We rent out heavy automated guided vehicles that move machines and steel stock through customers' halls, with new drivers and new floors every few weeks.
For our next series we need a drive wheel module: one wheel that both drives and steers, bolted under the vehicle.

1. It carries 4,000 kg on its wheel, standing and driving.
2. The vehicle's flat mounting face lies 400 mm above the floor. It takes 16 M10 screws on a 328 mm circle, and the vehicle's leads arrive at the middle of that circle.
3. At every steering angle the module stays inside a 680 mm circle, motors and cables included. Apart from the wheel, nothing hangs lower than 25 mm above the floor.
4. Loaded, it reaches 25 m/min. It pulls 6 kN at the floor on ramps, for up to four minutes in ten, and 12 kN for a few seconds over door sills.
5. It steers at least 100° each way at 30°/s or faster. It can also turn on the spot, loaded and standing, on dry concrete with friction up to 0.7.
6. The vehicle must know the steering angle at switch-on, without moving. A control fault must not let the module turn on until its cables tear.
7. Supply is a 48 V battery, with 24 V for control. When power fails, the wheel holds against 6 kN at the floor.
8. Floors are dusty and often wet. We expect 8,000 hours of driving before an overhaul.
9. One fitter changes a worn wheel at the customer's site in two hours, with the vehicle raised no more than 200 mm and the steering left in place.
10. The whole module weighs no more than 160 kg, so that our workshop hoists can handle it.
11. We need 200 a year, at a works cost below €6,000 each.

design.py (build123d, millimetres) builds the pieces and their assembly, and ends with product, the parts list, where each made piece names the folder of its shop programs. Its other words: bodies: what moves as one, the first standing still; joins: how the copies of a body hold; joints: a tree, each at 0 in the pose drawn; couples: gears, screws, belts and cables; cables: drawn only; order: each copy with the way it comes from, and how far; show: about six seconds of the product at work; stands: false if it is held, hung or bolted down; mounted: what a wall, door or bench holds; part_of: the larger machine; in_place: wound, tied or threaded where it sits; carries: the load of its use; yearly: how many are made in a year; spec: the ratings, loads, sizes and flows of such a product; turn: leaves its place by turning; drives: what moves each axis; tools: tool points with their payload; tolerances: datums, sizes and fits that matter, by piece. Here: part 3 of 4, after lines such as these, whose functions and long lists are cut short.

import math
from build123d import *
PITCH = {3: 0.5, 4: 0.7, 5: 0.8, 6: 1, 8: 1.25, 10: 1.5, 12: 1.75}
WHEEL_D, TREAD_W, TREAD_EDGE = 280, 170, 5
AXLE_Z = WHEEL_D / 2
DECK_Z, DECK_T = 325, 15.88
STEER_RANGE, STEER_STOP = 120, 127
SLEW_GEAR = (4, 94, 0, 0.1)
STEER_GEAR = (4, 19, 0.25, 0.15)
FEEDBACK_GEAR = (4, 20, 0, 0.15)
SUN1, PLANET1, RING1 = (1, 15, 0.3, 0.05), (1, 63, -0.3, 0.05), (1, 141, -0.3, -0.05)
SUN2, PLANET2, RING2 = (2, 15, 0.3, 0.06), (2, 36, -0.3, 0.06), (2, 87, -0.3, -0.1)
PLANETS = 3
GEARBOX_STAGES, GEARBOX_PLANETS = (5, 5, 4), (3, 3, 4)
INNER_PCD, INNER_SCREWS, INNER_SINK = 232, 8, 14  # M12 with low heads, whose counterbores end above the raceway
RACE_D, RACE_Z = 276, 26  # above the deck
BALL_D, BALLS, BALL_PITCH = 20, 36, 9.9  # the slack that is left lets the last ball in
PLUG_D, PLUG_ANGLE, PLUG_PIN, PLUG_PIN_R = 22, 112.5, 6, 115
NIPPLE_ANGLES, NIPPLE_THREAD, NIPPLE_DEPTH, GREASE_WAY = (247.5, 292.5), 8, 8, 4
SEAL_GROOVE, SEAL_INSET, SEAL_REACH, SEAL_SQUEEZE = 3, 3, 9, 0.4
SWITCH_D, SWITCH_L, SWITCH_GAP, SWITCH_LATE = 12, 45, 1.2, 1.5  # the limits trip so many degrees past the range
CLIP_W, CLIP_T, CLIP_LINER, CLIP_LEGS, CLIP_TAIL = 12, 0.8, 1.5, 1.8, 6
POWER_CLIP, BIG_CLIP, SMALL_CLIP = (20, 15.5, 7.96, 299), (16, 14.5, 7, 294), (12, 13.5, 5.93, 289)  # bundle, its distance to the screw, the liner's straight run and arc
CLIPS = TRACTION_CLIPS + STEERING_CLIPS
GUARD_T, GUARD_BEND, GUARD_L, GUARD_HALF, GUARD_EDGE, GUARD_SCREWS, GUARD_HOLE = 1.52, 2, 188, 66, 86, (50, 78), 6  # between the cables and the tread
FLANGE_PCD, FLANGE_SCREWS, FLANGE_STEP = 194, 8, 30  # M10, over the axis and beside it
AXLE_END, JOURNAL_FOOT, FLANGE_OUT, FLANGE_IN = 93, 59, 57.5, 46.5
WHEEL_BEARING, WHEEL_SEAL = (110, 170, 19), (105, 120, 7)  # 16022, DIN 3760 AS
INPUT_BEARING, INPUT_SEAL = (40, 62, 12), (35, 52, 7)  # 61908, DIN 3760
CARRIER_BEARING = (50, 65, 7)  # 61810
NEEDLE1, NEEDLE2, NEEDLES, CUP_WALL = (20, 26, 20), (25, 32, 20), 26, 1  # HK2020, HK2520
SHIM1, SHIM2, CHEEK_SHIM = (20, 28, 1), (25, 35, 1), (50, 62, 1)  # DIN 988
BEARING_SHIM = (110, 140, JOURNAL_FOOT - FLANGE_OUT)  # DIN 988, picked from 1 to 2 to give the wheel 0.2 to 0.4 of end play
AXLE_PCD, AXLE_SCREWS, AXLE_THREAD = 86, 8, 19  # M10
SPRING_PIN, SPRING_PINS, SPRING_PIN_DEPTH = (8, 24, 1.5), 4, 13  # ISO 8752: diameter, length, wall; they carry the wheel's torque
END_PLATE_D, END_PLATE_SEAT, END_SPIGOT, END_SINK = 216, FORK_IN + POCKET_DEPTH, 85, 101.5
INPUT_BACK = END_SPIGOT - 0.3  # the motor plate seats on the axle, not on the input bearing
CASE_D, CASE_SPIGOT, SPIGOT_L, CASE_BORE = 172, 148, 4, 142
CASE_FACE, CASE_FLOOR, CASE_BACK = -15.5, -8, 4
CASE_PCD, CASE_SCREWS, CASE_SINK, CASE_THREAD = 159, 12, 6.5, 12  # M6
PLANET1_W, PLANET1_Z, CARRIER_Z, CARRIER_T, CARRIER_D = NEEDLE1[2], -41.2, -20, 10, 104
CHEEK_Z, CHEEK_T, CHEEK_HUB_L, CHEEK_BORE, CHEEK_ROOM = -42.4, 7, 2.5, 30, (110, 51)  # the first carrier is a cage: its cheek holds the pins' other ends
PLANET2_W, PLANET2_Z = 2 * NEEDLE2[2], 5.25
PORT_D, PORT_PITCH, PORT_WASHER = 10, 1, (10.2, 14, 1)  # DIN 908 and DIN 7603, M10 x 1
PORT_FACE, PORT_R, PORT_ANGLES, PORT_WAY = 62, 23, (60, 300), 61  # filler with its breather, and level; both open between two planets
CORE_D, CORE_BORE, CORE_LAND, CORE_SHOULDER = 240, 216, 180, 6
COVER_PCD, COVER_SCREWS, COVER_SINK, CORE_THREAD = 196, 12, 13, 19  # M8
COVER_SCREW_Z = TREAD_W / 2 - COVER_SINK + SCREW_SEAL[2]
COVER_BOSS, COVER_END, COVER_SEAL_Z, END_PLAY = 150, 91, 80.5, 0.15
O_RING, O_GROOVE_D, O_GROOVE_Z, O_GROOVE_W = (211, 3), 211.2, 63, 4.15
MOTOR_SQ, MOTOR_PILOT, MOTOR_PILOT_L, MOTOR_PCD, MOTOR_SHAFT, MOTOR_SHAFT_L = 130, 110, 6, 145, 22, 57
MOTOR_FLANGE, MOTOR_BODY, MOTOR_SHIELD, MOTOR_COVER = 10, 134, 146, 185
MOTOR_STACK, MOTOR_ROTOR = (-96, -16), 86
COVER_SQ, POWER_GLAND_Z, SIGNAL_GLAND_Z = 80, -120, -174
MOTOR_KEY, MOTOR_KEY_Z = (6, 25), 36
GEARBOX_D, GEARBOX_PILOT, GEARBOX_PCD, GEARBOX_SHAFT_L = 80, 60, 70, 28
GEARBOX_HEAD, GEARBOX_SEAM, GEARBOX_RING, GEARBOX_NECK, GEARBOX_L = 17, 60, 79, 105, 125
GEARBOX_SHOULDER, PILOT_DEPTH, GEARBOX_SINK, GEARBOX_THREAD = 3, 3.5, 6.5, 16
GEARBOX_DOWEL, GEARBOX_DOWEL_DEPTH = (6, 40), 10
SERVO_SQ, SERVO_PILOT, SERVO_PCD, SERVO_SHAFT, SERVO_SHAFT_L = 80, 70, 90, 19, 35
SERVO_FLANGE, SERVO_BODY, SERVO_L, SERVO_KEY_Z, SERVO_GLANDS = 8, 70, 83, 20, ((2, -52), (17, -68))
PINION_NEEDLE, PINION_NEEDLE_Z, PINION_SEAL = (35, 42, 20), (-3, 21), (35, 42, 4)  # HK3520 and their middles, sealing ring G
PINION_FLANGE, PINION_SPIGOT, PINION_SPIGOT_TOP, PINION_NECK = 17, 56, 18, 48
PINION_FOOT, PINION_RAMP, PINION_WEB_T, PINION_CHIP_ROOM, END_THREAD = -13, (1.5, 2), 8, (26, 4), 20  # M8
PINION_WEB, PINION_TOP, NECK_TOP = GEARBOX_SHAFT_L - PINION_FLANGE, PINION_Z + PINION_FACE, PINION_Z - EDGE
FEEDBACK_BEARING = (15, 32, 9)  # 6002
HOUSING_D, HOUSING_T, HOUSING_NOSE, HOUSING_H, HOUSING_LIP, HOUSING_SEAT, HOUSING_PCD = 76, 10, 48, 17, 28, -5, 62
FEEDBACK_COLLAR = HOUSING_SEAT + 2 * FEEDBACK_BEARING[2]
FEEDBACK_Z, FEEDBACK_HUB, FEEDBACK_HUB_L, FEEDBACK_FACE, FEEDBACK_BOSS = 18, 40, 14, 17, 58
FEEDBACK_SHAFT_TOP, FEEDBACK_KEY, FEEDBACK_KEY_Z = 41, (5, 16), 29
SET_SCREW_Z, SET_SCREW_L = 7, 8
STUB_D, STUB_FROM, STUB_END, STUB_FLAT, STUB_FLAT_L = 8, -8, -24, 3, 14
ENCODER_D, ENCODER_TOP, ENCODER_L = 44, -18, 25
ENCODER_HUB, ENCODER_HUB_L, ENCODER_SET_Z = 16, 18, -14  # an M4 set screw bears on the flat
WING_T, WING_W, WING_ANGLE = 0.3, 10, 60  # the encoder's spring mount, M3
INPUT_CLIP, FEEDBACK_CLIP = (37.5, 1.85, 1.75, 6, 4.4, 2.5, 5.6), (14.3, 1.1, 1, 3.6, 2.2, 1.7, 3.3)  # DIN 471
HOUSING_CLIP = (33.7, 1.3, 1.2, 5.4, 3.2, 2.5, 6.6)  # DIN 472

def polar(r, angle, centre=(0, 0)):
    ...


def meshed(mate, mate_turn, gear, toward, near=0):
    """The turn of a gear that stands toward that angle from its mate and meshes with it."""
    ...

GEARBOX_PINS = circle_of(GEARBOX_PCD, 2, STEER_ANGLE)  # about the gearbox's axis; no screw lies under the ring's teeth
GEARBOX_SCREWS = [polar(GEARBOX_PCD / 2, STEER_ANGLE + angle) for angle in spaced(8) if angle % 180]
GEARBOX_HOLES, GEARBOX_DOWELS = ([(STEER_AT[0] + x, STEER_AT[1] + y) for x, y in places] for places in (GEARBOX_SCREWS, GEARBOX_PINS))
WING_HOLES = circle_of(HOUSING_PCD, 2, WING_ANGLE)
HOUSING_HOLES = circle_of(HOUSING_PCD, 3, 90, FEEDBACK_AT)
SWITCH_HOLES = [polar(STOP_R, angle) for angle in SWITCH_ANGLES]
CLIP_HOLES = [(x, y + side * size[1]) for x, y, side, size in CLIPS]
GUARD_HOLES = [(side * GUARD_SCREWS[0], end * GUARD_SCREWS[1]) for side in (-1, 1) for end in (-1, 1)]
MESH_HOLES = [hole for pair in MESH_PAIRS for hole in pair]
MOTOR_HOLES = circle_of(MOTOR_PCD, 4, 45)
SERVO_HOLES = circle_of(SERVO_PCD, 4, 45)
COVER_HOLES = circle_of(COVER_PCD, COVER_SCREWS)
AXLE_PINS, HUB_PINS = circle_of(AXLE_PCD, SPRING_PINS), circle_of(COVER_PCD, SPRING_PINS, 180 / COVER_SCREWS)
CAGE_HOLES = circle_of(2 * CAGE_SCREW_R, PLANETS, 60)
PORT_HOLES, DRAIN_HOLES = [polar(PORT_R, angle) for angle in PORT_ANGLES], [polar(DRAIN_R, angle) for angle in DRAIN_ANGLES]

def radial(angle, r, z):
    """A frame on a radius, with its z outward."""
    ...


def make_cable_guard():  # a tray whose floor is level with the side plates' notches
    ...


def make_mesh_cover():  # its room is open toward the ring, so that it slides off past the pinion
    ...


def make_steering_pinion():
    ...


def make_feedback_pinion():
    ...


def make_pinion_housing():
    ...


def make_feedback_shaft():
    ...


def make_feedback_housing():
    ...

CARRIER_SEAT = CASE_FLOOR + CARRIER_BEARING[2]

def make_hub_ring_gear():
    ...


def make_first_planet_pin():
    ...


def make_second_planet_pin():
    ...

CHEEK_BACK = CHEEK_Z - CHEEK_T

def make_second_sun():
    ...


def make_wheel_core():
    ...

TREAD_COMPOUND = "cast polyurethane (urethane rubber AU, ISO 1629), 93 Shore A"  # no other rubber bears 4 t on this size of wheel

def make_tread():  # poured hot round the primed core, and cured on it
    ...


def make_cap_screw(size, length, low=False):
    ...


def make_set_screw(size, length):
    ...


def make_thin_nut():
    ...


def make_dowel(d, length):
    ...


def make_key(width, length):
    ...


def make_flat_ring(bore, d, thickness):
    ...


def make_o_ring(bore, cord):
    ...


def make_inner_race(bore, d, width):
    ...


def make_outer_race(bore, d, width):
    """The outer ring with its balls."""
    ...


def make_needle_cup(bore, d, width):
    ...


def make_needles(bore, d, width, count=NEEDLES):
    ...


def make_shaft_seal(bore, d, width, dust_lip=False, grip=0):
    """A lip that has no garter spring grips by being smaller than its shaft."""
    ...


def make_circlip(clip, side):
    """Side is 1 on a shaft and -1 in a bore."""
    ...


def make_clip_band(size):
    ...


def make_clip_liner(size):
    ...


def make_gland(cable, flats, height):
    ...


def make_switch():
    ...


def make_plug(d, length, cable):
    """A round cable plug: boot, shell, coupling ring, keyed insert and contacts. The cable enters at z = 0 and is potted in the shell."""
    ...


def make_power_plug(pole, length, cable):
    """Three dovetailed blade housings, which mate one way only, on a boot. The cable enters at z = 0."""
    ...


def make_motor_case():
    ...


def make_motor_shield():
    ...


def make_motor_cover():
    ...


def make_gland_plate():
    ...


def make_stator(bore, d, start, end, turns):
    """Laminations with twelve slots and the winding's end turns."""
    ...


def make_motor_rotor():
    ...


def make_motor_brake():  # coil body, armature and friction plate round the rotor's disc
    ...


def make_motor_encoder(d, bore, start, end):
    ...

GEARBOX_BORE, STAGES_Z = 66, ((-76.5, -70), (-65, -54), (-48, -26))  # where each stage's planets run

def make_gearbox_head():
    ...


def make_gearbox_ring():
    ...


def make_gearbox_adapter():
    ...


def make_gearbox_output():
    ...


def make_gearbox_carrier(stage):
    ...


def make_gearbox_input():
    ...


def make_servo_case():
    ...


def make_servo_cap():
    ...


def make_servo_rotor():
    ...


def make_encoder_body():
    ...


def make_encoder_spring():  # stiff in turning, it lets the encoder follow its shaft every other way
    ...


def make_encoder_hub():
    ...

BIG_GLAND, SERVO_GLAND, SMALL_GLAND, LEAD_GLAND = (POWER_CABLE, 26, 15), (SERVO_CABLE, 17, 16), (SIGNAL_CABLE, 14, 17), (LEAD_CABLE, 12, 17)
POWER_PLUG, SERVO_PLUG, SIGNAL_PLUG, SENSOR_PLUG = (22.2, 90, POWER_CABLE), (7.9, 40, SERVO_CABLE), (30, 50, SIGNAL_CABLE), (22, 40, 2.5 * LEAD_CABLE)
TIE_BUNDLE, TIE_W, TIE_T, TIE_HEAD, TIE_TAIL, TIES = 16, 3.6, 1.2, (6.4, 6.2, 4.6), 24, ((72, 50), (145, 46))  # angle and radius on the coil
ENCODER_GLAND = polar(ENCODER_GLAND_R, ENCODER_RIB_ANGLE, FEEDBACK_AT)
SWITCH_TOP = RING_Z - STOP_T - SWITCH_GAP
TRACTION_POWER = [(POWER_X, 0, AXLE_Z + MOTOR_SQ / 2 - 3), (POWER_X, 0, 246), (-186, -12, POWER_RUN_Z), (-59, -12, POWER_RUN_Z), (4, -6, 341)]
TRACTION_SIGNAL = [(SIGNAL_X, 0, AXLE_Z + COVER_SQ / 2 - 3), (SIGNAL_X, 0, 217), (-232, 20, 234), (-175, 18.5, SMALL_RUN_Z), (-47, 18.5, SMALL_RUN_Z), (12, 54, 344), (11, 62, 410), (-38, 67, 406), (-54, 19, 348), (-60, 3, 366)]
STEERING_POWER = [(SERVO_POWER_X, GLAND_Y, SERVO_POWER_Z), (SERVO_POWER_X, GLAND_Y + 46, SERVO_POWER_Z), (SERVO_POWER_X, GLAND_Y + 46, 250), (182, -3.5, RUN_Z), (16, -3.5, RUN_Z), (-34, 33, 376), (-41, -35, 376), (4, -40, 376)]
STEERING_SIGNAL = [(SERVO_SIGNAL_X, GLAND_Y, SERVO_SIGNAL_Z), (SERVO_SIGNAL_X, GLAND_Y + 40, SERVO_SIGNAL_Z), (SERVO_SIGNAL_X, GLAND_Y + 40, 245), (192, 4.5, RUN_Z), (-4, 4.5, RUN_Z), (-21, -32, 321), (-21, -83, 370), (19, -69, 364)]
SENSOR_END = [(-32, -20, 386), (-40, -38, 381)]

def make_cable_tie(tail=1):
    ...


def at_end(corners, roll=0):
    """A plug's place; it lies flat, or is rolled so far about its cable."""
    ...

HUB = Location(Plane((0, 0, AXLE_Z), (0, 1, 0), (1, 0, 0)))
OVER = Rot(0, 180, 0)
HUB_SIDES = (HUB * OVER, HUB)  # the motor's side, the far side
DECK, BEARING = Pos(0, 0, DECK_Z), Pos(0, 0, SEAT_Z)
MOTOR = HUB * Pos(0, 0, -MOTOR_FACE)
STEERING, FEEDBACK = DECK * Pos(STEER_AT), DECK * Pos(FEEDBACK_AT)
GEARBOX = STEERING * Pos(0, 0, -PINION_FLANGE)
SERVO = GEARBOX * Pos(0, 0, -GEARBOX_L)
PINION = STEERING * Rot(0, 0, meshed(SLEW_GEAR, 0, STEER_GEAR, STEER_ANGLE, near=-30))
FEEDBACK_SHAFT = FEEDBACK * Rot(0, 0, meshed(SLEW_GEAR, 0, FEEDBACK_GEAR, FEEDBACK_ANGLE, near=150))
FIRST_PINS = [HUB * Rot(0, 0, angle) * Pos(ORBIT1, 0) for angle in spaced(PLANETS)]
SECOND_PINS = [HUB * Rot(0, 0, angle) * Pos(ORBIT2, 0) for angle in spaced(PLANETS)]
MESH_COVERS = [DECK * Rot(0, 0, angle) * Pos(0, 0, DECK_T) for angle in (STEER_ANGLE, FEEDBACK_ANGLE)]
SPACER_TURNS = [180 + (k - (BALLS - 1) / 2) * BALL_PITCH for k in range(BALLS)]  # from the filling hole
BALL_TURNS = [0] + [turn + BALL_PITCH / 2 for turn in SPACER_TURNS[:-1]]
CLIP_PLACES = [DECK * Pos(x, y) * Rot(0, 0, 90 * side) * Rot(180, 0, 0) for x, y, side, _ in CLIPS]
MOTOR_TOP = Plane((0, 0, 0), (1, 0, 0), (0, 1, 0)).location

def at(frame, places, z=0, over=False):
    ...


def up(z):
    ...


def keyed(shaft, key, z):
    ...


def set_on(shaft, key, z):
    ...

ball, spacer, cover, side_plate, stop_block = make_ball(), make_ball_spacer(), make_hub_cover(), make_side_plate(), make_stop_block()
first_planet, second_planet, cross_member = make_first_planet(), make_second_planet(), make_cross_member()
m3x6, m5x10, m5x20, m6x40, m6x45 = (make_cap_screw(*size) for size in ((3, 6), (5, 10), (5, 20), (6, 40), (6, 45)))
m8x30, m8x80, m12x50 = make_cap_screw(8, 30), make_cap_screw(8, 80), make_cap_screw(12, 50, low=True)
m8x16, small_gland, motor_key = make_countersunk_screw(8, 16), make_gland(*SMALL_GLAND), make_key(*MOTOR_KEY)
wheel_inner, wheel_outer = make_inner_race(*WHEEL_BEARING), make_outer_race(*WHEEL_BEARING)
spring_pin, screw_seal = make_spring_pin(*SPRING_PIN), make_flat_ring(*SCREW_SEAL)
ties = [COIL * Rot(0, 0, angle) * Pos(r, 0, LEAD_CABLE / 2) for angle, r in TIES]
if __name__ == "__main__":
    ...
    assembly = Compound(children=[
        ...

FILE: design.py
        *[place * m8x16 for place in at(HUB, CAGE_HOLES, CHEEK_BACK + 0.04, over=True)],  # Cheek screw, thread lock
        HUB * up(CHEEK_BACK - CHEEK_SHIM[2]) * make_flat_ring(*CHEEK_SHIM),  # Cheek shim-1
        HUB * up(CASE_FLOOR) * make_inner_race(*CARRIER_BEARING),  # Carrier bearing inner-1
        HUB * up(CASE_FLOOR) * make_outer_race(*CARRIER_BEARING),  # Carrier bearing outer-1
        *[place * make_first_planet_pin() for place in FIRST_PINS],  # First planet pin
        *[place * up(PLANET1_Z) * Rot(0, 0, meshed(SUN1, 0, PLANET1, 0)) * first_planet for place in FIRST_PINS],  # First planet
        *[place * up(PLANET1_Z + PLANET1_W / 2) * make_needle_cup(*NEEDLE1) for place in FIRST_PINS],  # First needle cup
        *[place * up(PLANET1_Z + PLANET1_W / 2) * make_needles(*NEEDLE1) for place in FIRST_PINS],  # First needles
        *[place * up(z) * make_flat_ring(*SHIM1) for z in (CARRIER_Z - SHIM1[2], CHEEK_Z) for place in FIRST_PINS],  # First thrust shim
        HUB * make_second_sun(),  # Second sun-1
        *[place * make_second_planet_pin() for place in SECOND_PINS],  # Second planet pin
        *[place * up(PLANET2_Z) * Rot(0, 0, meshed(SUN2, 0, PLANET2, 0)) * second_planet for place in SECOND_PINS],  # Second planet
        *[place * up(PLANET2_Z + row * NEEDLE2[2]) * make_needle_cup(*NEEDLE2) for place in SECOND_PINS for row in (0.5, 1.5)],  # Second needle cup
        *[place * up(PLANET2_Z + row * NEEDLE2[2]) * make_needles(*NEEDLE2) for place in SECOND_PINS for row in (0.5, 1.5)],  # Second needles
        *[place * up(z) * make_flat_ring(*SHIM2) for z in (CASE_BACK, FLANGE_IN - SHIM2[2]) for place in SECOND_PINS],  # Second thrust shim
        HUB * make_hub_ring_gear(),  # Hub ring gear-1
        *[place * spring_pin for place in at(HUB, HUB_PINS, CORE_SHOULDER)],  # Hub pin
        HUB * make_wheel_core(),  # Wheel core-1
        HUB * make_tread(),  # Tread-1
        *[side * cover for side in HUB_SIDES],  # Hub cover
        *[side * up(JOURNAL_FOOT) * wheel_inner for side in HUB_SIDES],  # Wheel bearing inner
        *[side * up(JOURNAL_FOOT) * wheel_outer for side in HUB_SIDES],  # Wheel bearing outer
        HUB * up(FLANGE_OUT) * make_flat_ring(*BEARING_SHIM),  # Bearing shim-1
        *[side * up(COVER_SEAL_Z + WHEEL_SEAL[2]) * OVER * make_shaft_seal(*WHEEL_SEAL, dust_lip=True) for side in HUB_SIDES],  # Wheel seal
        *[side * up(O_GROOVE_Z + O_GROOVE_W / 2) * make_o_ring(*O_RING) for side in HUB_SIDES],  # Cover O-ring
        *[place * screw_seal for side in HUB_SIDES for place in at(side, COVER_HOLES, TREAD_W / 2 - COVER_SINK)],  # Screw seal
        *[place * m8x30 for place in at(HUB * OVER, COVER_HOLES, COVER_SCREW_Z)],  # Cover screw, thread lock
        *[place * m8x80 for place in at(HUB, COVER_HOLES, COVER_SCREW_Z)],  # Ring gear screw, thread lock
        MOTOR * make_motor_case(),  # Traction motor case-1
        MOTOR * make_motor_shield(),  # Traction motor shield-1
        MOTOR * make_motor_cover(),  # Traction motor cover-1
        MOTOR * make_stator(MOTOR_ROTOR + 1.5, 120, *MOTOR_STACK, 8),  # Traction stator-1
        MOTOR * make_motor_rotor(),  # Traction rotor-1
        MOTOR * up(-12) * make_flat_ring(25.04, 52, 15),  # Traction motor front bearing-1
        MOTOR * up(-MOTOR_SHIELD) * make_flat_ring(20.04, 42, 12),  # Traction motor rear bearing-1
        MOTOR * make_motor_brake(),  # Traction brake-1
        MOTOR * make_motor_encoder(56, 21, -176, -MOTOR_SHIELD),  # Traction encoder-1
        MOTOR * Pos(0, MOTOR_SQ / 2, POWER_GLAND_Z) * MOTOR_TOP * make_gland_plate(),  # Traction gland plate-1
        MOTOR * Pos(0, MOTOR_SQ / 2 + 3, POWER_GLAND_Z) * MOTOR_TOP * make_gland(*BIG_GLAND),  # Traction power gland-1
        MOTOR * Pos(0, COVER_SQ / 2, SIGNAL_GLAND_Z) * MOTOR_TOP * small_gland,  # Traction signal gland-1
        MOTOR * keyed(MOTOR_SHAFT, MOTOR_KEY, MOTOR_KEY_Z) * motor_key,  # Motor key-1
        *[place * m8x30 for place in at(MOTOR, MOTOR_HOLES, -MOTOR_FLANGE, over=True)],  # Motor screw
        GEARBOX * make_gearbox_head(),  # Gearbox head-1
        GEARBOX * make_gearbox_ring(),  # Gearbox ring-1
        GEARBOX * make_gearbox_adapter(),  # Gearbox adapter-1
        GEARBOX * up(-GEARBOX_HEAD) * make_flat_ring(25.04, 52, 15),  # Gearbox output bearing-1
        GEARBOX * up(-GEARBOX_RING - 9) * make_flat_ring(30.04, 47, 9),  # Gearbox input bearing-1
        PINION * up(-PINION_FLANGE) * make_gearbox_output(),  # Gearbox output-1
        GEARBOX * make_gearbox_carrier(1),  # Gearbox carrier-1
        GEARBOX * make_gearbox_carrier(0),  # Gearbox first carrier-1
        GEARBOX * make_gearbox_input(),  # Gearbox input-1
        *[place * m6x40 for place in at(DECK, GEARBOX_HOLES, DECK_T - GEARBOX_SINK)],  # Gearbox screw, thread lock
        *[place * make_dowel(*GEARBOX_DOWEL) for place in at(GEARBOX, GEARBOX_PINS, GEARBOX_DOWEL[1] - GEARBOX_DOWEL_DEPTH, over=True)],  # Gearbox dowel
        SERVO * make_servo_case(),  # Steering motor case-1
        SERVO * make_servo_cap(),  # Steering motor cap-1
        SERVO * make_stator(44, 70, -55, -15, 5),  # Steering stator-1
        SERVO * make_servo_rotor(),  # Steering rotor-1
        SERVO * up(-9) * make_flat_ring(20.04, 37, 9),  # Steering motor front bearing-1
        SERVO * up(-SERVO_BODY) * make_flat_ring(15.04, 32, 9),  # Steering motor rear bearing-1
        SERVO * make_motor_encoder(44, 16, -80, -SERVO_BODY),  # Steering encoder-1
        SERVO * Pos(SERVO_GLANDS[0][0], SERVO_SQ / 2, SERVO_GLANDS[0][1]) * MOTOR_TOP * make_gland(*SERVO_GLAND),  # Steering power gland-1
        SERVO * Pos(SERVO_GLANDS[1][0], SERVO_SQ / 2, SERVO_GLANDS[1][1]) * MOTOR_TOP * small_gland,  # Steering signal gland-1
        SERVO * keyed(SERVO_SHAFT, MOTOR_KEY, SERVO_KEY_Z) * motor_key,  # Motor key-2
        *[place * m5x20 for place in at(SERVO, SERVO_HOLES, -SERVO_FLANGE, over=True)],  # Steering motor screw
        STEERING * make_pinion_housing(),  # Pinion housing-1
        *[STEERING * up(z) * make_needle_cup(*PINION_NEEDLE) for z in PINION_NEEDLE_Z],  # Pinion needle cup
        *[STEERING * up(z) * make_needles(*PINION_NEEDLE, count=36) for z in PINION_NEEDLE_Z],  # Pinion needles
        STEERING * up(NECK_TOP) * OVER * make_shaft_seal(*PINION_SEAL, grip=SEAL_SQUEEZE),  # Pinion seal-1
        PINION * make_steering_pinion(),  # Steering pinion-1
        PINION * up(PINION_WEB + PINION_WEB_T) * make_cap_screw(8, 25),  # Pinion screw, thread lock-1
        FEEDBACK * make_feedback_housing(),  # Feedback housing-1
        FEEDBACK_SHAFT * make_feedback_shaft(),  # Feedback shaft-1
        *[FEEDBACK * up(HOUSING_SEAT + row * FEEDBACK_BEARING[2]) * make_inner_race(*FEEDBACK_BEARING) for row in (0, 1)],  # Feedback bearing inner
        *[FEEDBACK * up(HOUSING_SEAT + row * FEEDBACK_BEARING[2]) * make_outer_race(*FEEDBACK_BEARING) for row in (0, 1)],  # Feedback bearing outer
        FEEDBACK * up(HOUSING_SEAT - FEEDBACK_CLIP[2]) * make_circlip(FEEDBACK_CLIP, 1),  # Feedback circlip-1
        FEEDBACK * up(FEEDBACK_COLLAR) * make_circlip(HOUSING_CLIP, -1),  # Housing circlip-1
        FEEDBACK_SHAFT * keyed(FEEDBACK_BEARING[0], FEEDBACK_KEY, FEEDBACK_KEY_Z) * make_key(*FEEDBACK_KEY),  # Feedback key-1
        FEEDBACK_SHAFT * up(FEEDBACK_Z) * make_feedback_pinion(),  # Feedback pinion-1
        FEEDBACK_SHAFT * set_on(FEEDBACK_BEARING[0], FEEDBACK_KEY, FEEDBACK_Z) * make_set_screw(6, SET_SCREW_L),  # Set screw, thread lock-1
        FEEDBACK * make_encoder_body(),  # Angle encoder-1
        FEEDBACK * make_encoder_spring(),  # Angle encoder spring-1
        FEEDBACK_SHAFT * make_encoder_hub(),  # Angle encoder hub-1
        FEEDBACK_SHAFT * radial(0, STUB_FLAT + 5, ENCODER_SET_Z).location * make_set_screw(4, 5),  # Encoder set screw, thread lock-1
        DECK * Pos(*ENCODER_GLAND, ENCODER_TOP - ENCODER_L) * OVER * make_gland(*LEAD_GLAND),  # Angle encoder gland-1
        *[place * m3x6 for place in at(FEEDBACK, WING_HOLES, -HOUSING_T - WING_T, over=True)],  # Encoder screw, thread lock
        *[place * m5x20 for place in at(DECK, HOUSING_HOLES, -HOUSING_T, over=True)],  # Housing screw
        *[place * make_switch() for place in at(Pos(), SWITCH_HOLES, SWITCH_TOP)],  # Proximity switch
        *[place * make_thin_nut() for place in at(DECK, SWITCH_HOLES, over=True)],  # Switch nut
        CLIP_PLACES[0] * make_clip_band(POWER_CLIP),  # Power cable clip-1
        CLIP_PLACES[0] * make_clip_liner(POWER_CLIP),  # Power clip liner-1
        CLIP_PLACES[1] * make_clip_band(SMALL_CLIP),  # Small cable clip-1
        CLIP_PLACES[1] * make_clip_liner(SMALL_CLIP),  # Small clip liner-1
        *[place * make_clip_band(BIG_CLIP) for place in CLIP_PLACES[2:]],  # Cable clip
        *[place * make_clip_liner(BIG_CLIP) for place in CLIP_PLACES[2:]],  # Clip liner
        *[place * m5x10 for place in at(DECK, CLIP_HOLES, -CLIP_LEGS, over=True)],  # Clip screw
        DECK * make_cable_guard(),  # Cable guard-1
        *[place * m5x10 for place in at(DECK, GUARD_HOLES, -GUARD_T, over=True)],  # Guard screw, thread lock
        *[place * make_mesh_cover() for place in MESH_COVERS],  # Mesh cover
        *[place * make_cap_screw(5, 25) for place in at(DECK, MESH_HOLES, over=True)],  # Mesh cover screw, thread lock
        at_end(TRACTION_POWER, 7) * make_power_plug(*POWER_PLUG),  # Traction power plug-1
        at_end(STEERING_POWER, -18) * make_power_plug(*SERVO_PLUG),  # Steering power plug-1
        *[at_end(corners) * make_plug(*SIGNAL_PLUG) for corners in (TRACTION_SIGNAL, STEERING_SIGNAL)],  # Encoder plug
        at_end(SENSOR_END) * make_plug(*SENSOR_PLUG),  # Sensor plug-1
        ties[0] * Rot(0, -90, 0) * make_cable_tie(),  # Cable tie-1
        ties[1] * Rot(0, 200, 0) * make_cable_tie(TIE_TAIL),  # Uncut cable tie-1
    ])


def copies(name, last, first=1):
    return [f"{name}-{k}" for k in range(first, last + 1)]


def one(*names):
    return [f"{name}-1" for name in names]


def made(name, material, finish, folder=None, **more):
    return {name: {"folder": folder or name.lower().replace(" ", "_"), "material": material, "finish": finish, **more}}


def unit(bought, *parts):
    """The parts of one bought unit: name, material, finish, grams and any threads."""
    return {name: {"bought": bought, "material": material, "finish": finish, "grams": grams, **({"threads": threads[0]} if threads else {})} for name, material, finish, grams, *threads in parts}


def springy(bought, name, material, finish, grams):
    return {name: {"bought": bought, "material": material, "finish": finish, "grams": grams, "flexible": True}}


def circlip(bought, name, grams):
    return springy(bought, name, "spring steel", "blackened steel", grams)


def standard(bought, *names, finish="blackened steel"):
    return {name: {"bought": bought, "finish": finish} for name in names}


def thread(d, pitch, start, end, place=(0, 0), male=False):
    return {"male": male, "d": d, "pitch": pitch, "from": [*place, start], "to": [*place, end]}


def fits(face, *seats, lengths=(), more=()):
    """A piece's seating face (diameter, z), its fits (diameter, z, band), and the faces (diameter, z) that are held to the first; the first fit is its register."""
    datums = [[0, d / 2, z] for d, z, *_ in (face, seats[0])]
    features = [{"at": [0, d / 2, z], "size": band} for d, z, band in seats] + [held(0, d / 2, z) for d, z in lengths]
    return {"general": "ISO 2768-mK", "datums": datums, "features": [*features, *more]}


def held(*point):
    return {"at": list(point), "place": 0.05}


def placed(holes, z, band="H7"):
    return [{"at": [x, y, z], "size": band, "position": 0.05} for x, y in holes]


def put(names, way, travel):
    return {"put": [names] if isinstance(names, str) else names, "from": list(way), "travel": travel}


def sprung(name):  # a rubber ring or strip that is stretched or bent into its groove
    return {"put": [name], "in_place": "opened"}


def group(name, first, *steps):
    return {"group": name, "steps": [{"put": [first] if isinstance(first, str) else first}, *steps]}


def hinge(name, on, frame, axis, **more):
    return {"name": name, "type": "hinge", "on": on, "moves": name, "at": list(frame.position), "axis": list(axis), **more}


def couple(follows, drive, ratio, *between, **more):
    return {"follows": follows, "drive": drive, "ratio": ratio, "between": list(between), **more}


X, Z, LEFT, BELOW = (1, 0, 0), (0, 0, 1), (-1, 0, 0), (0, 0, -1)
ALLOY, CASE_STEEL, C45, S355, BEARING_STEEL = "alloy steel 42CrMo4", "case-hardening steel 16MnCr5", "steel C45", "structural steel S355", "bearing steel 100Cr6"
TRACTION_MOTOR = "servo motor 130 frame, shaft 22 x 57, 48 V, 2250 rpm, 4.5 kW and 19 N m in S3 40 % duty, 12 N m in S1, with winding PTC, encoder and 24 V spring brake 30 N m"
STEERING_MOTOR = "servo motor 80 frame, 48 V, 750 W, 2.4 N m, 3000 rpm, with encoder"
STEERING_GEARBOX = "planetary gearbox 80, three stages, 100:1, output stage 4:1 with four planets, 220 N m, 330 N m at peak, shaft DIN 5480 W25"
ANGLE_ENCODER = "absolute multi-turn encoder 24 V, CANopen, blind hollow shaft 8, with stator spring"
POWER_P_CLIP, BIG_P_CLIP, SMALL_P_CLIP = (f"P-clip {size[0]} mm, band 12 wide, rubber-lined steel, M5" for size in (POWER_CLIP, BIG_CLIP, SMALL_CLIP))
NYLON_TIE = "nylon tie, strap 3.6 wide, closed round a bundle of 16"
PORT_THREAD = [thread(PORT_D, PORT_PITCH, -1.5, -8, male=True)]
SPRING_PIN_NAME = "slotted spring pin ISO 8752 8 x 24, heavy duty, 42.76 kN"
HUB_RATIO = (1 + RING1[1] / SUN1[1]) * RING2[1] / SUN2[1]
STEER_RATIO = math.prod(GEARBOX_STAGES) * SLEW_GEAR[1] / STEER_GEAR[1]
RATED_LOAD = 39200
BEARING_Z, PILOT_Z, SPIGOT_Z = JOURNAL_FOOT + WHEEL_BEARING[2] / 2, END_PLATE_SEAT + 4, FLANGE_IN - SPIGOT_L / 2
EACH = range(1, PLANETS + 1)

MOTOR_FIXED = one("Traction motor case", "Traction motor shield", "Traction motor cover", "Traction stator", "Traction motor front bearing", "Traction motor rear bearing", "Traction brake", "Traction encoder", "Traction gland plate", "Traction power gland", "Traction signal gland")
GEARBOX_FIXED = one("Gearbox head", "Gearbox ring", "Gearbox adapter", "Gearbox output bearing", "Gearbox input bearing")
SERVO_FIXED = one("Steering motor case", "Steering motor cap", "Steering stator", "Steering motor front bearing", "Steering motor rear bearing", "Steering encoder", "Steering power gland", "Steering signal gland")

PLUGS = ["Traction power plug-1", *copies("Encoder plug", 2), *one("Steering power plug", "Sensor plug")]
FILLING = sorted([*zip(BALL_TURNS, copies("Slewing ball", BALLS)), *zip(SPACER_TURNS, copies("Ball spacer", BALLS))], reverse=True)
CLIP_NAMES = [one("Power cable clip", "Power clip liner"), one("Small cable clip", "Small clip liner"), *[[f"Cable clip-{k}", f"Clip liner-{k}"] for k in (1, 2)]]
INWARD = (*polar(-1, PLUG_ANGLE), 0)

product = {
    "name": "AGV steering drive wheel",
    "part_of": "automated guided vehicle",
    "yearly": 200,
    "pieces": {
        **made("Outer ring", ALLOY, "steel", inside="blackened steel"),
        **made("Inner ring", ALLOY, "steel", inside="blackened steel"),
        **made("Filling plug", ALLOY, "steel"),
        **made("Ball spacer", "PA6", "#e8e2b8 plastic"),
        **made("Trip cam", C45, "blackened steel", "stop_block"),
        **made("Stop block", C45, "blackened steel"),
        **made("Deck", S355, "black paint", threads=[thread(SWITCH_D, 1, 0, DECK_T, place) for place in SWITCH_HOLES]),
        **made("Side plate", S355, "black paint"),
        **made("Cross member", S355, "black paint"),
        **made("Fork shim", "stainless steel 304", "steel"),
        **made("Cable guard", "steel DC01", "black paint"),
        **made("Mesh cover", "aluminium 6061-T6", "aluminium"),
        **made("Motor plate", C45, "blackened steel"),
        **made("Axle plate", C45, "blackened steel"),
        **made("Input axle", ALLOY, "steel"),
        **made("Carrier axle", ALLOY, "steel", threads=[thread(PORT_D, PORT_PITCH, FLANGE_IN, PORT_FACE, place) for place in PORT_HOLES]),
        **made("Gear case", ALLOY, "steel"),
        **made("Fixed ring gear", ALLOY, "steel"),
        **made("Input shaft", CASE_STEEL, "steel"),
        **made("Planet carrier", ALLOY, "steel"),
        **made("Carrier cheek", ALLOY, "steel"),
        **made("First planet pin", BEARING_STEEL, "steel"),
        **made("First planet", CASE_STEEL, "steel"),
        **made("Second sun", CASE_STEEL, "steel"),
        **made("Second planet pin", BEARING_STEEL, "steel"),
        **made("Second planet", CASE_STEEL, "steel"),
        **made("Hub ring gear", ALLOY, "steel"),
        **made("Wheel core", "cast iron", "black paint"),
        **made("Tread", "rubber", "#b81c24 plastic", compound=TREAD_COMPOUND),
        **made("Hub cover", C45, "blackened steel", threads=[thread(PORT_D, PORT_PITCH, JOURNAL_FOOT, TREAD_W / 2, place) for place in DRAIN_HOLES]),
        **made("Pinion housing", C45, "zinc steel"),
        **made("Steering pinion", CASE_STEEL, "steel", inside="blackened steel"),
        **made("Feedback housing", "aluminium 6061-T6", "aluminium"),
        **made("Feedback shaft", C45, "steel"),
        **made("Feedback pinion", C45, "steel", inside="blackened steel"),
        **standard("BALL 20", "Slewing ball", finish="steel"),
        **unit("low-head cap screw DIN 7984 M12x50, 10.9", ("Ring screw", "steel", "blackened steel", 50, [thread(12, PITCH[12], 0, -50, male=True)])),
        **standard("ISO4762 M10x35", "Cross screw"),
        **standard("ISO4762 M10x30", "Post screw, thread lock"),
        **standard("ISO4762 M10x25", "Deck screw, thread lock", "Axle screw, thread lock"),
        **standard("ISO4762 M10x20", "Flange screw, thread lock"),
        **standard("ISO4762 M8x80", "Ring gear screw, thread lock"),
        **standard("ISO4762 M8x30", "Cover screw, thread lock", "Motor screw"),
        **standard("ISO4762 M8x25", "Pinion screw, thread lock"),
        **standard("ISO4762 M6x45", "Case screw"),
        **standard("ISO4762 M6x40", "Gearbox screw, thread lock"),
        **standard("ISO4762 M5x25", "Mesh cover screw, thread lock"),
        **standard("ISO4762 M5x20", "Steering motor screw", "Housing screw"),
        **standard("ISO4762 M5x10", "Clip screw", "Guard screw, thread lock"),
        **standard("ISO4762 M3x6", "Encoder screw, thread lock"),
        **standard("ISO10642 M8x16", "Stop screw, thread lock", "Cheek screw, thread lock"),
        **standard("ISO4026 M4x5", "Encoder set screw, thread lock"),
        **standard("ISO4026 M6x8", "Set screw, thread lock"),
        **standard("ISO4035 M12x1", "Switch nut", finish="zinc steel"),
        **standard("ORING 211x3", "Cover O-ring", finish="black rubber"),
        **standard("ORING 58x2", "Spigot O-ring", finish="black rubber"),
        **unit("sealing washer for M8, 8.7 x 14 x 1, steel with a nitrile lip", ("Screw seal", "steel", "zinc steel", 0.55)),
        **unit(SPRING_PIN_NAME, ("Axle pin", "spring steel", "blackened steel", 5.5)),
        **unit(SPRING_PIN_NAME, ("Hub pin", "spring steel", "blackened steel", 5.5)),
        **unit("slotted spring pin ISO 8752, 6 x 40", ("Plug pin", "spring steel", "blackened steel", 5.5)),
        **unit("hardened dowel pin 8 m6 x 24, steel, ISO 8734", ("Ring dowel", "hardened steel", "steel", 9)),
        **unit("hardened dowel pin 8 m6 x 24, steel, ISO 8734", ("Cross dowel", "hardened steel", "steel", 9)),
        **unit("hardened dowel pin 6 m6 x 40, steel, ISO 8734", ("Gearbox dowel", "hardened steel", "steel", 9)),
        **unit("hardened dowel pin 10 m6 x 30, steel, ISO 8734", ("Deck dowel", "hardened steel", "steel", 18)),
        **unit("parallel key DIN6885 A 6 x 6 x 25, steel C45", ("Motor key", C45, "steel", 7)),
        **unit("parallel key DIN6885 A 5 x 5 x 16, steel C45", ("Feedback key", C45, "steel", 3)),
        **circlip("shaft circlip DIN 471 40 x 1.75, groove 37.5 x 1.85", "Input circlip", 6),
        **circlip("shaft circlip DIN 471 15 x 1, groove 14.3 x 1.1", "Feedback circlip", 0.7),
        **circlip("bore circlip DIN 472 32 x 1.2, groove 33.7 x 1.3", "Housing circlip", 2.3),
        **unit("shim ring 20 x 28 x 1, steel, DIN 988", ("First thrust shim", "steel", "steel", 2.4)),
        **unit("shim ring 25 x 35 x 1, steel, DIN 988", ("Second thrust shim", "steel", "steel", 3.7)),
        **unit("shim ring 50 x 62 x 1, steel, DIN 988", ("Cheek shim", "steel", "steel", 8.3)),
        **unit("shim ring 110 x 140 x 1.5, steel, DIN 988, selected at assembly", ("Bearing shim", "steel", "steel", 69)),
        **unit("flat sealing ring DIN 7603 10 x 14 x 1, copper, for M10", ("Filler washer", "copper", "copper", 0.6)),
        **unit("breather plug M10x1, steel, hexagon socket 5, with a sintered filter", ("Filler plug", "steel", "zinc steel", 7, PORT_THREAD)),
        **unit("screw plug DIN908 M10x1, steel, hexagon socket 5", ("Level plug", "steel", "zinc steel", 7.3, PORT_THREAD)),
        **unit("screw plug DIN908 M10x1, steel, hexagon socket 5", ("Drain plug", "steel", "zinc steel", 7.3, PORT_THREAD)),
        **unit("grease nipple M8x1, DIN 71412 A, straight", ("Grease nipple", "steel", "zinc steel", 4.4, [thread(NIPPLE_THREAD, 1, 0, -5.5, male=True)])),
        **unit("slewing ring lip seal strip, NBR, 870 long", ("Upper slewing seal", "rubber NBR", "black rubber", 40)),
        **unit("slewing ring lip seal strip, NBR, 860 long", ("Lower slewing seal", "rubber NBR", "black rubber", 40)),
        **unit("rotary shaft seal 35 x 52 x 7, type A, nbr", ("Input seal", "rubber", "black rubber", 18)),
        **unit("rotary shaft seal 105 x 120 x 7, type AS, nbr", ("Wheel seal", "rubber", "black rubber", 40)),
        **unit("sealing ring for needle bearings G 35 x 42 x 4, nbr", ("Pinion seal", "rubber", "black rubber", 3)),
        **unit("deep-groove ball bearing 16022-C3, 110 x 170 x 19, 60 kN", ("Wheel bearing inner", BEARING_STEEL, "steel", 450), ("Wheel bearing outer", BEARING_STEEL, "steel", 1000)),
        **unit("deep-groove ball bearing 61908-C3, 40 x 62 x 12", ("Input bearing inner", BEARING_STEEL, "steel", 38), ("Input bearing outer", BEARING_STEEL, "steel", 80)),
        **unit("deep-groove ball bearing 61810-C3, 50 x 65 x 7", ("Carrier bearing inner", BEARING_STEEL, "steel", 20), ("Carrier bearing outer", BEARING_STEEL, "steel", 32)),
        **unit("deep-groove ball bearing 6002-2RS-C3, 15 x 32 x 9", ("Feedback bearing inner", BEARING_STEEL, "steel", 9), ("Feedback bearing outer", BEARING_STEEL, "steel", 21)),
        **unit("drawn cup needle bearing HK2020, 20 x 26 x 20", ("First needle cup", "steel", "steel", 13), ("First needles", BEARING_STEEL, "steel", 11)),
        **unit("drawn cup needle bearing HK2520, 25 x 32 x 20", ("Second needle cup", "steel", "steel", 18), ("Second needles", BEARING_STEEL, "steel", 15)),
        **unit("drawn cup needle bearing HK3520, 35 x 42 x 20", ("Pinion needle cup", "steel", "steel", 24), ("Pinion needles", BEARING_STEEL, "steel", 20)),
        **unit(
            TRACTION_MOTOR,
            ("Traction motor case", "aluminium", "black paint", 1650),
            ("Traction motor shield", "aluminium", "black paint", 420),
            ("Traction motor cover", "aluminium", "black paint", 200),
            ("Traction stator", "electrical steel and copper", "copper", 3700),
            ("Traction rotor", "steel and magnets", "steel", 4100),
            ("Traction motor front bearing", BEARING_STEEL, "steel", 130),
            ("Traction motor rear bearing", BEARING_STEEL, "steel", 70),
            ("Traction brake", "steel", "zinc steel", 1500),
            ("Traction encoder", "aluminium", "aluminium", 130),
            ("Traction gland plate", "aluminium", "aluminium", 8),
            ("Traction power gland", "brass", "nickel", 25),
            ("Traction signal gland", "brass", "nickel", 14),
        ),
        **unit(
            STEERING_GEARBOX,
            ("Gearbox head", "steel", "blackened steel", 440, [thread(6, 1, 0, -GEARBOX_THREAD, place) for place in GEARBOX_SCREWS]),
            ("Gearbox ring", "steel", "blackened steel", 780),
            ("Gearbox adapter", "aluminium", "aluminium", 440, [thread(5, 0.8, -GEARBOX_L, 16 - GEARBOX_L, place) for place in SERVO_HOLES]),
            ("Gearbox output bearing", BEARING_STEEL, "steel", 130),
            ("Gearbox input bearing", BEARING_STEEL, "steel", 45),
            ("Gearbox output", "steel", "blackened steel", 580, [thread(8, PITCH[8], GEARBOX_SHAFT_L, GEARBOX_SHAFT_L - END_THREAD)]),
            ("Gearbox carrier", "steel", "steel", 300),
            ("Gearbox first carrier", "steel", "steel", 180),
            ("Gearbox input", "steel", "steel", 230),
        ),
        **unit(
            STEERING_MOTOR,
            ("Steering motor case", "aluminium", "black paint", 480),
            ("Steering motor cap", "aluminium", "black paint", 110),
            ("Steering stator", "electrical steel and copper", "copper", 820),
            ("Steering rotor", "steel and magnets", "steel", 600),
            ("Steering motor front bearing", BEARING_STEEL, "steel", 38),
            ("Steering motor rear bearing", BEARING_STEEL, "steel", 30),
            ("Steering encoder", "aluminium", "aluminium", 30),
            ("Steering power gland", "brass", "nickel", 20),
            ("Steering signal gland", "brass", "nickel", 14),
        ),
        **unit(
            ANGLE_ENCODER,
            ("Angle encoder", "aluminium", "aluminium", 110),
            ("Angle encoder spring", "stainless spring steel 301", "steel", 3),
            ("Angle encoder hub", "steel", "steel", 22, [{**thread(4, PITCH[4], 0, 0), "from": [STUB_D / 2, 0, ENCODER_SET_Z], "to": [ENCODER_HUB / 2, 0, ENCODER_SET_Z]}]),
            ("Angle encoder gland", "brass", "nickel", 14),
        ),
        **unit("inductive proximity switch M12 x 1, 24 V, PNP normally closed, flush, 3 mm", ("Proximity switch", "brass", "nickel", 25, [thread(SWITCH_D, 1, 0, -SWITCH_L, male=True)])),
        **springy(POWER_P_CLIP, "Power cable clip", "zinc steel", "zinc steel", 7.7),
        **springy(POWER_P_CLIP, "Power clip liner", "rubber", "black rubber", 2.1),
        **springy(BIG_P_CLIP, "Cable clip", "zinc steel", "zinc steel", 6.8),
        **springy(BIG_P_CLIP, "Clip liner", "rubber", "black rubber", 1.7),
        **springy(SMALL_P_CLIP, "Small cable clip", "zinc steel", "zinc steel", 5.9),
        **springy(SMALL_P_CLIP, "Small clip liner", "rubber", "black rubber", 1.3),
        **springy(NYLON_TIE, "Cable tie", "PA6", "white plastic", 0.5),
        **springy(NYLON_TIE + ", with its tail", "Uncut cable tie", "PA6", "white plastic", 0.6),
        **unit("blade plug of 3 poles, size PP120, for 25 mm2, 240 A", ("Traction power plug", "PC", "black plastic", 190)),
        **unit("blade plug of 3 poles, size PP45, 45 A", ("Steering power plug", "PC", "black plastic", 12)),
        **unit("round cable plug M25, 7 poles, 5 A", ("Encoder plug", "PA6", "#2438a8 plastic", 40)),
        **unit("round cable plug M20, 8 poles, 24 V, 5 A", ("Sensor plug", "PA6", "black plastic", 20)),
    },
    "bodies": {
        "vehicle ring": [*one("Outer ring", "Upper slewing seal", "Trip cam"), *copies("Stop screw, thread lock", 2)],
        "steering": [
            *one("Inner ring", "Filling plug", "Plug pin", "Lower slewing seal", "Deck", "Motor plate", "Axle plate", "Input axle", "Carrier axle", "Gear case", "Fixed ring gear"),
            *one("Filler plug", "Level plug", "Spigot O-ring", "Input bearing outer", "Input seal", "Carrier bearing outer", "Bearing shim", "Fork shim", "Cable guard"),
            *one("Pinion housing", "Pinion seal", "Feedback housing", "Housing circlip", "Angle encoder", "Angle encoder spring", "Angle encoder gland"),
            *[name for _, name in FILLING], *MOTOR_FIXED, *GEARBOX_FIXED, *SERVO_FIXED, *PLUGS, *one("Cable tie", "Uncut cable tie"), *copies("Stop screw, thread lock", 6, 3),
            *[copy for name, count in {
                "Grease nipple": 2, "Ring screw": INNER_SCREWS, "Ring dowel": 2, "Stop block": 2, "Side plate": 2, "Cross member": 2, "Cross screw": 8, "Cross dowel": 4, "Deck screw, thread lock": 8, "Deck dowel": 4,
                "Flange screw, thread lock": 2 * FLANGE_SCREWS, "Axle screw, thread lock": 2 * AXLE_SCREWS, "Axle pin": 2 * SPRING_PINS, "Post screw, thread lock": 2 * PLANETS, "Case screw": CASE_SCREWS, "Second planet pin": PLANETS,
                "Second needles": 2 * PLANETS, "Second thrust shim": 2 * PLANETS, "Wheel bearing inner": 2, "Filler washer": 2, "Motor screw": 4, "Gearbox screw, thread lock": 6, "Gearbox dowel": 2, "Steering motor screw": 4,
                "Pinion needle cup": 2, "Feedback bearing outer": 2, "Housing screw": 3, "Encoder screw, thread lock": 2, "Proximity switch": 3, "Switch nut": 3, "Clip screw": len(CLIPS), "Guard screw, thread lock": 4,
                "Mesh cover": 2, "Mesh cover screw, thread lock": 4,
            }.items() for copy in copies(name, count)],
            *[copy for pair in CLIP_NAMES for copy in pair],
        ],
        "wheel": [
            *one("Wheel core", "Tread", "Hub ring gear"), *[copy for name in ("Hub cover", "Wheel bearing outer", "Wheel seal", "Cover O-ring") for copy in copies(name, 2)], *copies("Filler washer", 6, 3), *copies("Drain plug", 4),
            *copies("Hub pin", SPRING_PINS), *copies("Screw seal", 2 * COVER_SCREWS), *copies("Cover screw, thread lock", COVER_SCREWS), *copies("Ring gear screw, thread lock", COVER_SCREWS),
        ],
        **{f"second planet {k}": [f"Second planet-{k}", *copies("Second needle cup", 2 * k, 2 * k - 1)] for k in EACH},
        "carrier": [
            *one("Planet carrier", "Carrier cheek", "Cheek shim", "Second sun", "Carrier bearing inner"), *copies("First thrust shim", 2 * PLANETS),
            *[copy for name in ("First planet pin", "First needles", "Cheek screw, thread lock") for copy in copies(name, PLANETS)],
        ],
        **{f"first planet {k}": [f"First planet-{k}", f"First needle cup-{k}"] for k in EACH},
        "traction rotor": one("Input shaft", "Input bearing inner", "Input circlip", "Traction rotor", "Motor key"),
        "steering pinion": [*one("Gearbox output", "Steering pinion", "Pinion screw, thread lock"), *copies("Pinion needles", 2)],
        "gearbox carrier": one("Gearbox carrier"),
        "gearbox first carrier": one("Gearbox first carrier"),
        "steering rotor": [*one("Steering rotor", "Gearbox input"), "Motor key-2"],
        "feedback pinion": [*one("Feedback shaft", "Feedback circlip", "Feedback key", "Feedback pinion", "Angle encoder hub", "Set screw, thread lock", "Encoder set screw, thread lock"), *copies("Feedback bearing inner", 2)],
    },
    # Keys (P9 seats) and lip seals (0.3 over) are tight, but drawn at their seats' sizes
    "joins": [
        *[[f"{a}-1", f"{b}-1", "press"] for a, b in (
            ("Plug pin", "Inner ring"), ("Input bearing inner", "Input shaft"), ("Input seal", "Motor plate"), ("Carrier bearing inner", "Planet carrier"),
            ("Motor key", "Traction rotor"), ("Pinion seal", "Pinion housing"), ("Feedback key", "Feedback shaft"))],
        *[[pin, "Input axle-1" if k < SPRING_PINS else "Carrier axle-1", "press"] for k, pin in enumerate(copies("Axle pin", 2 * SPRING_PINS))],
        *[[pin, "Wheel core-1", "press"] for pin in copies("Hub pin", SPRING_PINS)],
        ["Input bearing outer-1", "Input axle-1", "glue"],
        ["Carrier bearing outer-1", "Gear case-1", "glue"],
        *[[ring, "Feedback housing-1", "glue"] for ring in copies("Feedback bearing outer", 2)],
        ["Tread-1", "Wheel core-1", "overmould"],
        ["Motor key-2", "Steering rotor-1", "press"],
        *[[copy, "Pinion housing-1", "press"] for name in ("Pinion needle cup", "Gearbox dowel") for copy in copies(name, 2)],
        *[[cover, "Wheel core-1", "press"] for cover in copies("Hub cover", 2)],
        *[[dowel, f"Cross member-{k}", "press"] for dowel, k in zip(copies("Cross dowel", 4), (2, 1, 1, 2))],
        *[[dowel, "Deck-1", "press"] for dowel in copies("Ring dowel", 2)],
        *[[f"Deck dowel-{k}", f"Side plate-{(k + 1) // 2}", "press"] for k in range(1, 5)],
        *[[f"{a}-{k}", f"Hub cover-{k}", "press"] for a in ("Wheel bearing outer", "Wheel seal") for k in (1, 2)],
        *[[ring, "Feedback shaft-1", "press"] for ring in copies("Feedback bearing inner", 2)],
        *[[f"First planet pin-{k}", seat, "press"] for k in EACH for seat in one("Planet carrier", "Carrier cheek")],
        *[[f"Second planet pin-{k}", seat, "press"] for k in EACH for seat in one("Carrier axle", "Gear case")],
        *[[f"First needle cup-{k}", f"First planet-{k}", "press"] for k in EACH],
        *[[f"Second needle cup-{2 * k - row}", f"Second planet-{k}", "press"] for k in EACH for row in (0, 1)],
    ],
    # Past the steering range the trip cam reaches a limit switch, then a stop block.
    "joints": [
        hinge("steering", "vehicle ring", BEARING * up(RACE_Z), Z, range=[-STEER_RANGE, STEER_RANGE]),
        hinge("wheel", "steering", HUB, X),
        *[hinge(f"second planet {k}", "steering", pin * up(PLANET2_Z + PLANET2_W / 2), X) for k, pin in zip(EACH, SECOND_PINS)],
        hinge("carrier", "steering", HUB * up(CARRIER_SEAT - CARRIER_BEARING[2] / 2), X),
        *[hinge(f"first planet {k}", "carrier", pin * up(PLANET1_Z + PLANET1_W / 2), X) for k, pin in zip(EACH, FIRST_PINS)],
        hinge("traction rotor", "steering", HUB * up(INPUT_BEARING[2] / 2 - INPUT_BACK), X),
        hinge("steering pinion", "steering", STEERING * up(PINION_NEEDLE_Z[1]), Z),
        hinge("gearbox carrier", "steering", GEARBOX * up(STAGES_Z[2][0]), Z),
        hinge("gearbox first carrier", "steering", GEARBOX * up(STAGES_Z[1][0]), Z),
        hinge("steering rotor", "steering", SERVO, Z),
        hinge("feedback pinion", "steering", FEEDBACK, Z),
    ],
    "couples": [
        couple("steering pinion", "steering", SLEW_GEAR[1] / STEER_GEAR[1], *one("Steering pinion", "Outer ring")),
        couple("feedback pinion", "steering", SLEW_GEAR[1] / FEEDBACK_GEAR[1], *one("Feedback pinion", "Outer ring")),
        couple("gearbox carrier", "steering pinion", GEARBOX_STAGES[2], *one("Gearbox carrier", "Gearbox output"), unit=True),
        couple("gearbox first carrier", "gearbox carrier", GEARBOX_STAGES[1], *one("Gearbox first carrier", "Gearbox carrier"), unit=True),
        couple("steering rotor", "gearbox first carrier", GEARBOX_STAGES[0], *one("Gearbox input", "Gearbox first carrier"), unit=True),
        *[couple(f"second planet {k}", "wheel", RING2[1] / PLANET2[1], f"Second planet-{k}", "Hub ring gear-1") for k in EACH],
        couple("carrier", "second planet 1", -PLANET2[1] / SUN2[1], *one("Second sun", "Second planet")),
        *[couple(f"first planet {k}", "carrier", -RING1[1] / PLANET1[1], f"First planet-{k}", "Fixed ring gear-1") for k in EACH],
        couple("traction rotor", "first planet 1", -(1 + RING1[1] / SUN1[1]) * PLANET1[1] / RING1[1], *one("Input shaft", "First planet")),
    ],
    "drives": [
        # The tooth force is then 8.5 kN, all of it on the pinion's needle bearings: 19 kN on the upper one, whose static rating is 46 kN.
        {"joint": "steering", "by": one("Steering stator", "Steering rotor"), "rated": 1030, "peak": 1500, "speed": round(3000 * 6 / STEER_RATIO), "brake": False},
        # Rated for a vehicle's S3 duty; 650 N m without pause, of which level running under 4 t takes about 120.
        {"joint": "wheel", "by": one("Traction stator", "Traction rotor"), "rated": 1030, "peak": 2060, "speed": int(2250 * 6 / HUB_RATIO), "brake": True},
    ],
    "order": [
        group(
            "slewing bearing", "Inner ring-1", put("Outer ring-1", Z, 50),
            *[{**put(name, INWARD, 60), **({"turn": {"at": [0, 0, 0], "axis": Z, "angle": -turn}} if turn else {})} for turn, name in FILLING],
            put("Filling plug-1", INWARD, 45), put("Plug pin-1", Z, 50), sprung("Upper slewing seal-1"), sprung("Lower slewing seal-1"),
            *[put(nipple, (*polar(-1, angle), 0), 12) for nipple, angle in zip(copies("Grease nipple", 2), NIPPLE_ANGLES)],
            put("Trip cam-1", BELOW, 10), put(copies("Stop screw, thread lock", 2), BELOW, 25),
        ),
        *[group(f"second planet {k}", f"Second planet-{k}", *[put([f"Second needle cup-{2 * k - row}", f"Second needles-{2 * k - row}"], way, 25) for row, way in ((1, LEFT), (0, X))]) for k in EACH],
        *[group(f"first planet {k}", f"First planet-{k}", put([f"First needle cup-{k}", f"First needles-{k}"], LEFT, 25)) for k in EACH],
        group(
            "carrier", "Planet carrier-1", put(copies("First planet pin", PLANETS), LEFT, 35), put(copies("First thrust shim", PLANETS), LEFT, 35),
            *[put(f"@first planet {k}", LEFT, 35) for k in EACH], put(copies("First thrust shim", 2 * PLANETS, PLANETS + 1), LEFT, 15), put("Carrier cheek-1", LEFT, 15),
            put(copies("Cheek screw, thread lock", PLANETS), LEFT, 25), put("Cheek shim-1", LEFT, 10), put(one("Carrier bearing inner", "Carrier bearing outer"), X, 12),
        ),
        group("input", "Input shaft-1", put(one("Input bearing inner", "Input bearing outer"), LEFT, 45), put("Input circlip-1", LEFT, 30)),
        group(
            "axle", "Carrier axle-1", put(copies("Second planet pin", PLANETS), LEFT, 60), put(copies("Second thrust shim", 2 * PLANETS, PLANETS + 1), LEFT, 60),
            *[put(f"@second planet {k}", LEFT, 60) for k in EACH], put(copies("Second thrust shim", PLANETS), LEFT, 15), put("Second sun-1", LEFT, 60),
            put("Gear case-1", LEFT, 30), put(copies("Post screw, thread lock", 2 * PLANETS), LEFT, 40), put("@carrier", LEFT, 30), put("Fixed ring gear-1", LEFT, 40),
            put("Input axle-1", LEFT, 15), put(copies("Case screw", CASE_SCREWS), LEFT, 90), put("@input", LEFT, 80), put("Bearing shim-1", X, 40),
        ),
        *[group(f"cover {k}", f"Hub cover-{k}", put([f"Wheel bearing inner-{k}", f"Wheel bearing outer-{k}"], inward, 25), put(f"Wheel seal-{k}", outward, 12), sprung(f"Cover O-ring-{k}")) for k, inward, outward in ((1, X, LEFT), (2, LEFT, X))],
        group("motor plate", "Motor plate-1", put("Input seal-1", LEFT, 20), sprung("Spigot O-ring-1")),
        group("traction motor", [*MOTOR_FIXED, "Traction rotor-1"], put("Motor key-1", (0, 1, 0), 10)),
        group("steering motor", [*SERVO_FIXED, "Steering rotor-1"], put("Motor key-2", X, 10)),
        group(
            "pinion housing", "Pinion housing-1", *[put([f"Pinion needle cup-{k}", f"Pinion needles-{k}"], way, 30) for k, way in ((1, BELOW), (2, Z))],  # packed with grease
            put("Pinion seal-1", Z, 10), put(copies("Gearbox dowel", 2), BELOW, 35),
        ),
        group(
            "steering drive", [*GEARBOX_FIXED, *one("Gearbox output", "Gearbox carrier", "Gearbox first carrier", "Gearbox input")],
            put("@steering motor", BELOW, 40), put(copies("Steering motor screw", 4), BELOW, 100), put("@pinion housing", Z, 35),
        ),
        group(
            "feedback shaft", "Feedback shaft-1", *[put([f"Feedback bearing inner-{k}", f"Feedback bearing outer-{k}"], BELOW, 40) for k in (2, 1)],
            put("Feedback circlip-1", BELOW, 25), put("Feedback key-1", FEEDBACK_SHAFT.x_axis.direction, 10),
        ),
        group("feedback", "Feedback housing-1", put("@feedback shaft", Z, 45), put("Housing circlip-1", Z, 35)),
        group(
            "wheel unit", "Wheel core-1", {"put": ["Tread-1"], "in_place": "poured"},
            put("Hub ring gear-1", X, 85), put(copies("Hub pin", SPRING_PINS), X, 95), put("@axle", LEFT, 185), put("@cover 1", LEFT, 40), put("@cover 2", X, 40),  # its drain holes over the ring gear's notches
            put(copies("Screw seal", COVER_SCREWS), LEFT, 20), put(copies("Screw seal", 2 * COVER_SCREWS, COVER_SCREWS + 1), X, 20),
            put(copies("Cover screw, thread lock", COVER_SCREWS), LEFT, 50), put(copies("Ring gear screw, thread lock", COVER_SCREWS), X, 105),
            put(copies("Filler washer", 4, 3), LEFT, 15), put(copies("Drain plug", 2), LEFT, 20), put(copies("Filler washer", 6, 5), X, 15), put(copies("Drain plug", 4, 3), X, 20),
            put("@motor plate", LEFT, 30), put(copies("Axle screw, thread lock", AXLE_SCREWS), LEFT, 45), put("Axle plate-1", X, 12), put(copies("Axle screw, thread lock", 2 * AXLE_SCREWS, AXLE_SCREWS + 1), X, 45),
            put(copies("Axle pin", SPRING_PINS), LEFT, 45), put(copies("Axle pin", 2 * SPRING_PINS, SPRING_PINS + 1), X, 40),
            put(copies("Filler washer", 2), X, 60), put(one("Filler plug", "Level plug"), X, 70),  # after semi-fluid grease, up to the level hole
        ),
        *[group(f"cross member {k}", f"Cross member-{k}", put(f"Cross dowel-{left}", LEFT, 15), put(f"Cross dowel-{right}", X, 15)) for k, left, right in ((1, 2, 3), (2, 1, 4))],
        {"put": ["Side plate-1"]},
        *[put(f"@cross member {k}", X, 15) for k in (1, 2)], put(copies("Cross screw", 4), LEFT, 40), put("Side plate-2", X, 15), put(copies("Cross screw", 8, 5), X, 40),
        put(copies("Deck dowel", 4), Z, 20), put("Deck-1", Z, 20), put(copies("Deck screw, thread lock", 8), Z, 40),
        put(copies("Stop block", 2), Z, 10), put(copies("Stop screw, thread lock", 6, 3), Z, 25),
        put(copies("Proximity switch", 3), BELOW, 20), put(copies("Switch nut", 3), BELOW, 60),
        put("@slewing bearing", Z, 70), put(copies("Ring screw", INNER_SCREWS), Z, 70),
        put("@steering drive", BELOW, 70), put(copies("Gearbox screw, thread lock", 6), Z, 75), put("Steering pinion-1", Z, 85), put("Pinion screw, thread lock-1", Z, 80),
        put("@feedback", BELOW, 45), put(copies("Housing screw", 3), BELOW, 30), put("Feedback pinion-1", Z, 50), put("Set screw, thread lock-1", FEEDBACK_SHAFT.x_axis.direction, 15),
        put(one("Angle encoder", "Angle encoder spring", "Angle encoder hub", "Angle encoder gland"), BELOW, 20), put(copies("Encoder screw, thread lock", 2), BELOW, 15),
        put("Encoder set screw, thread lock-1", FEEDBACK_SHAFT.x_axis.direction, 10),
        # The slewing ring is shifted in its screws' play until both pinions have 0.2 of backlash at its high spot; only then are its dowel holes reamed.
        put(copies("Ring dowel", 2), BELOW, 30),
        put(copies("Mesh cover", 2), Z, 65), put(copies("Mesh cover screw, thread lock", 4), BELOW, 30),
        *[put(pair, BELOW, 10) for pair in CLIP_NAMES[2:]], put(copies("Clip screw", 4, 3), BELOW, 15), put("Cable guard-1", BELOW, 55), put(copies("Guard screw, thread lock", 4), BELOW, 15),
        put("@wheel unit", BELOW, 190),
        {**put("Fork shim-1", BELOW, 110), "turn": {"at": [0, 0, AXLE_Z], "axis": X, "angle": 180}},
        put(copies("Flange screw, thread lock", FLANGE_SCREWS), LEFT, 25), put(copies("Flange screw, thread lock", 2 * FLANGE_SCREWS, FLANGE_SCREWS + 1), X, 25),
        put("@traction motor", LEFT, 65), put(copies("Motor screw", 4), LEFT, 175),
        *[put(plug, Z, 70) for plug in PLUGS],
        *[put(pair, BELOW, 10) for pair in CLIP_NAMES[:2]], put(copies("Clip screw", 2), BELOW, 15),  # closed round the traction motor's cables once their plugs are through the notch
        {"put": one("Cable tie", "Uncut cable tie"), "in_place": "tied"},
    ],
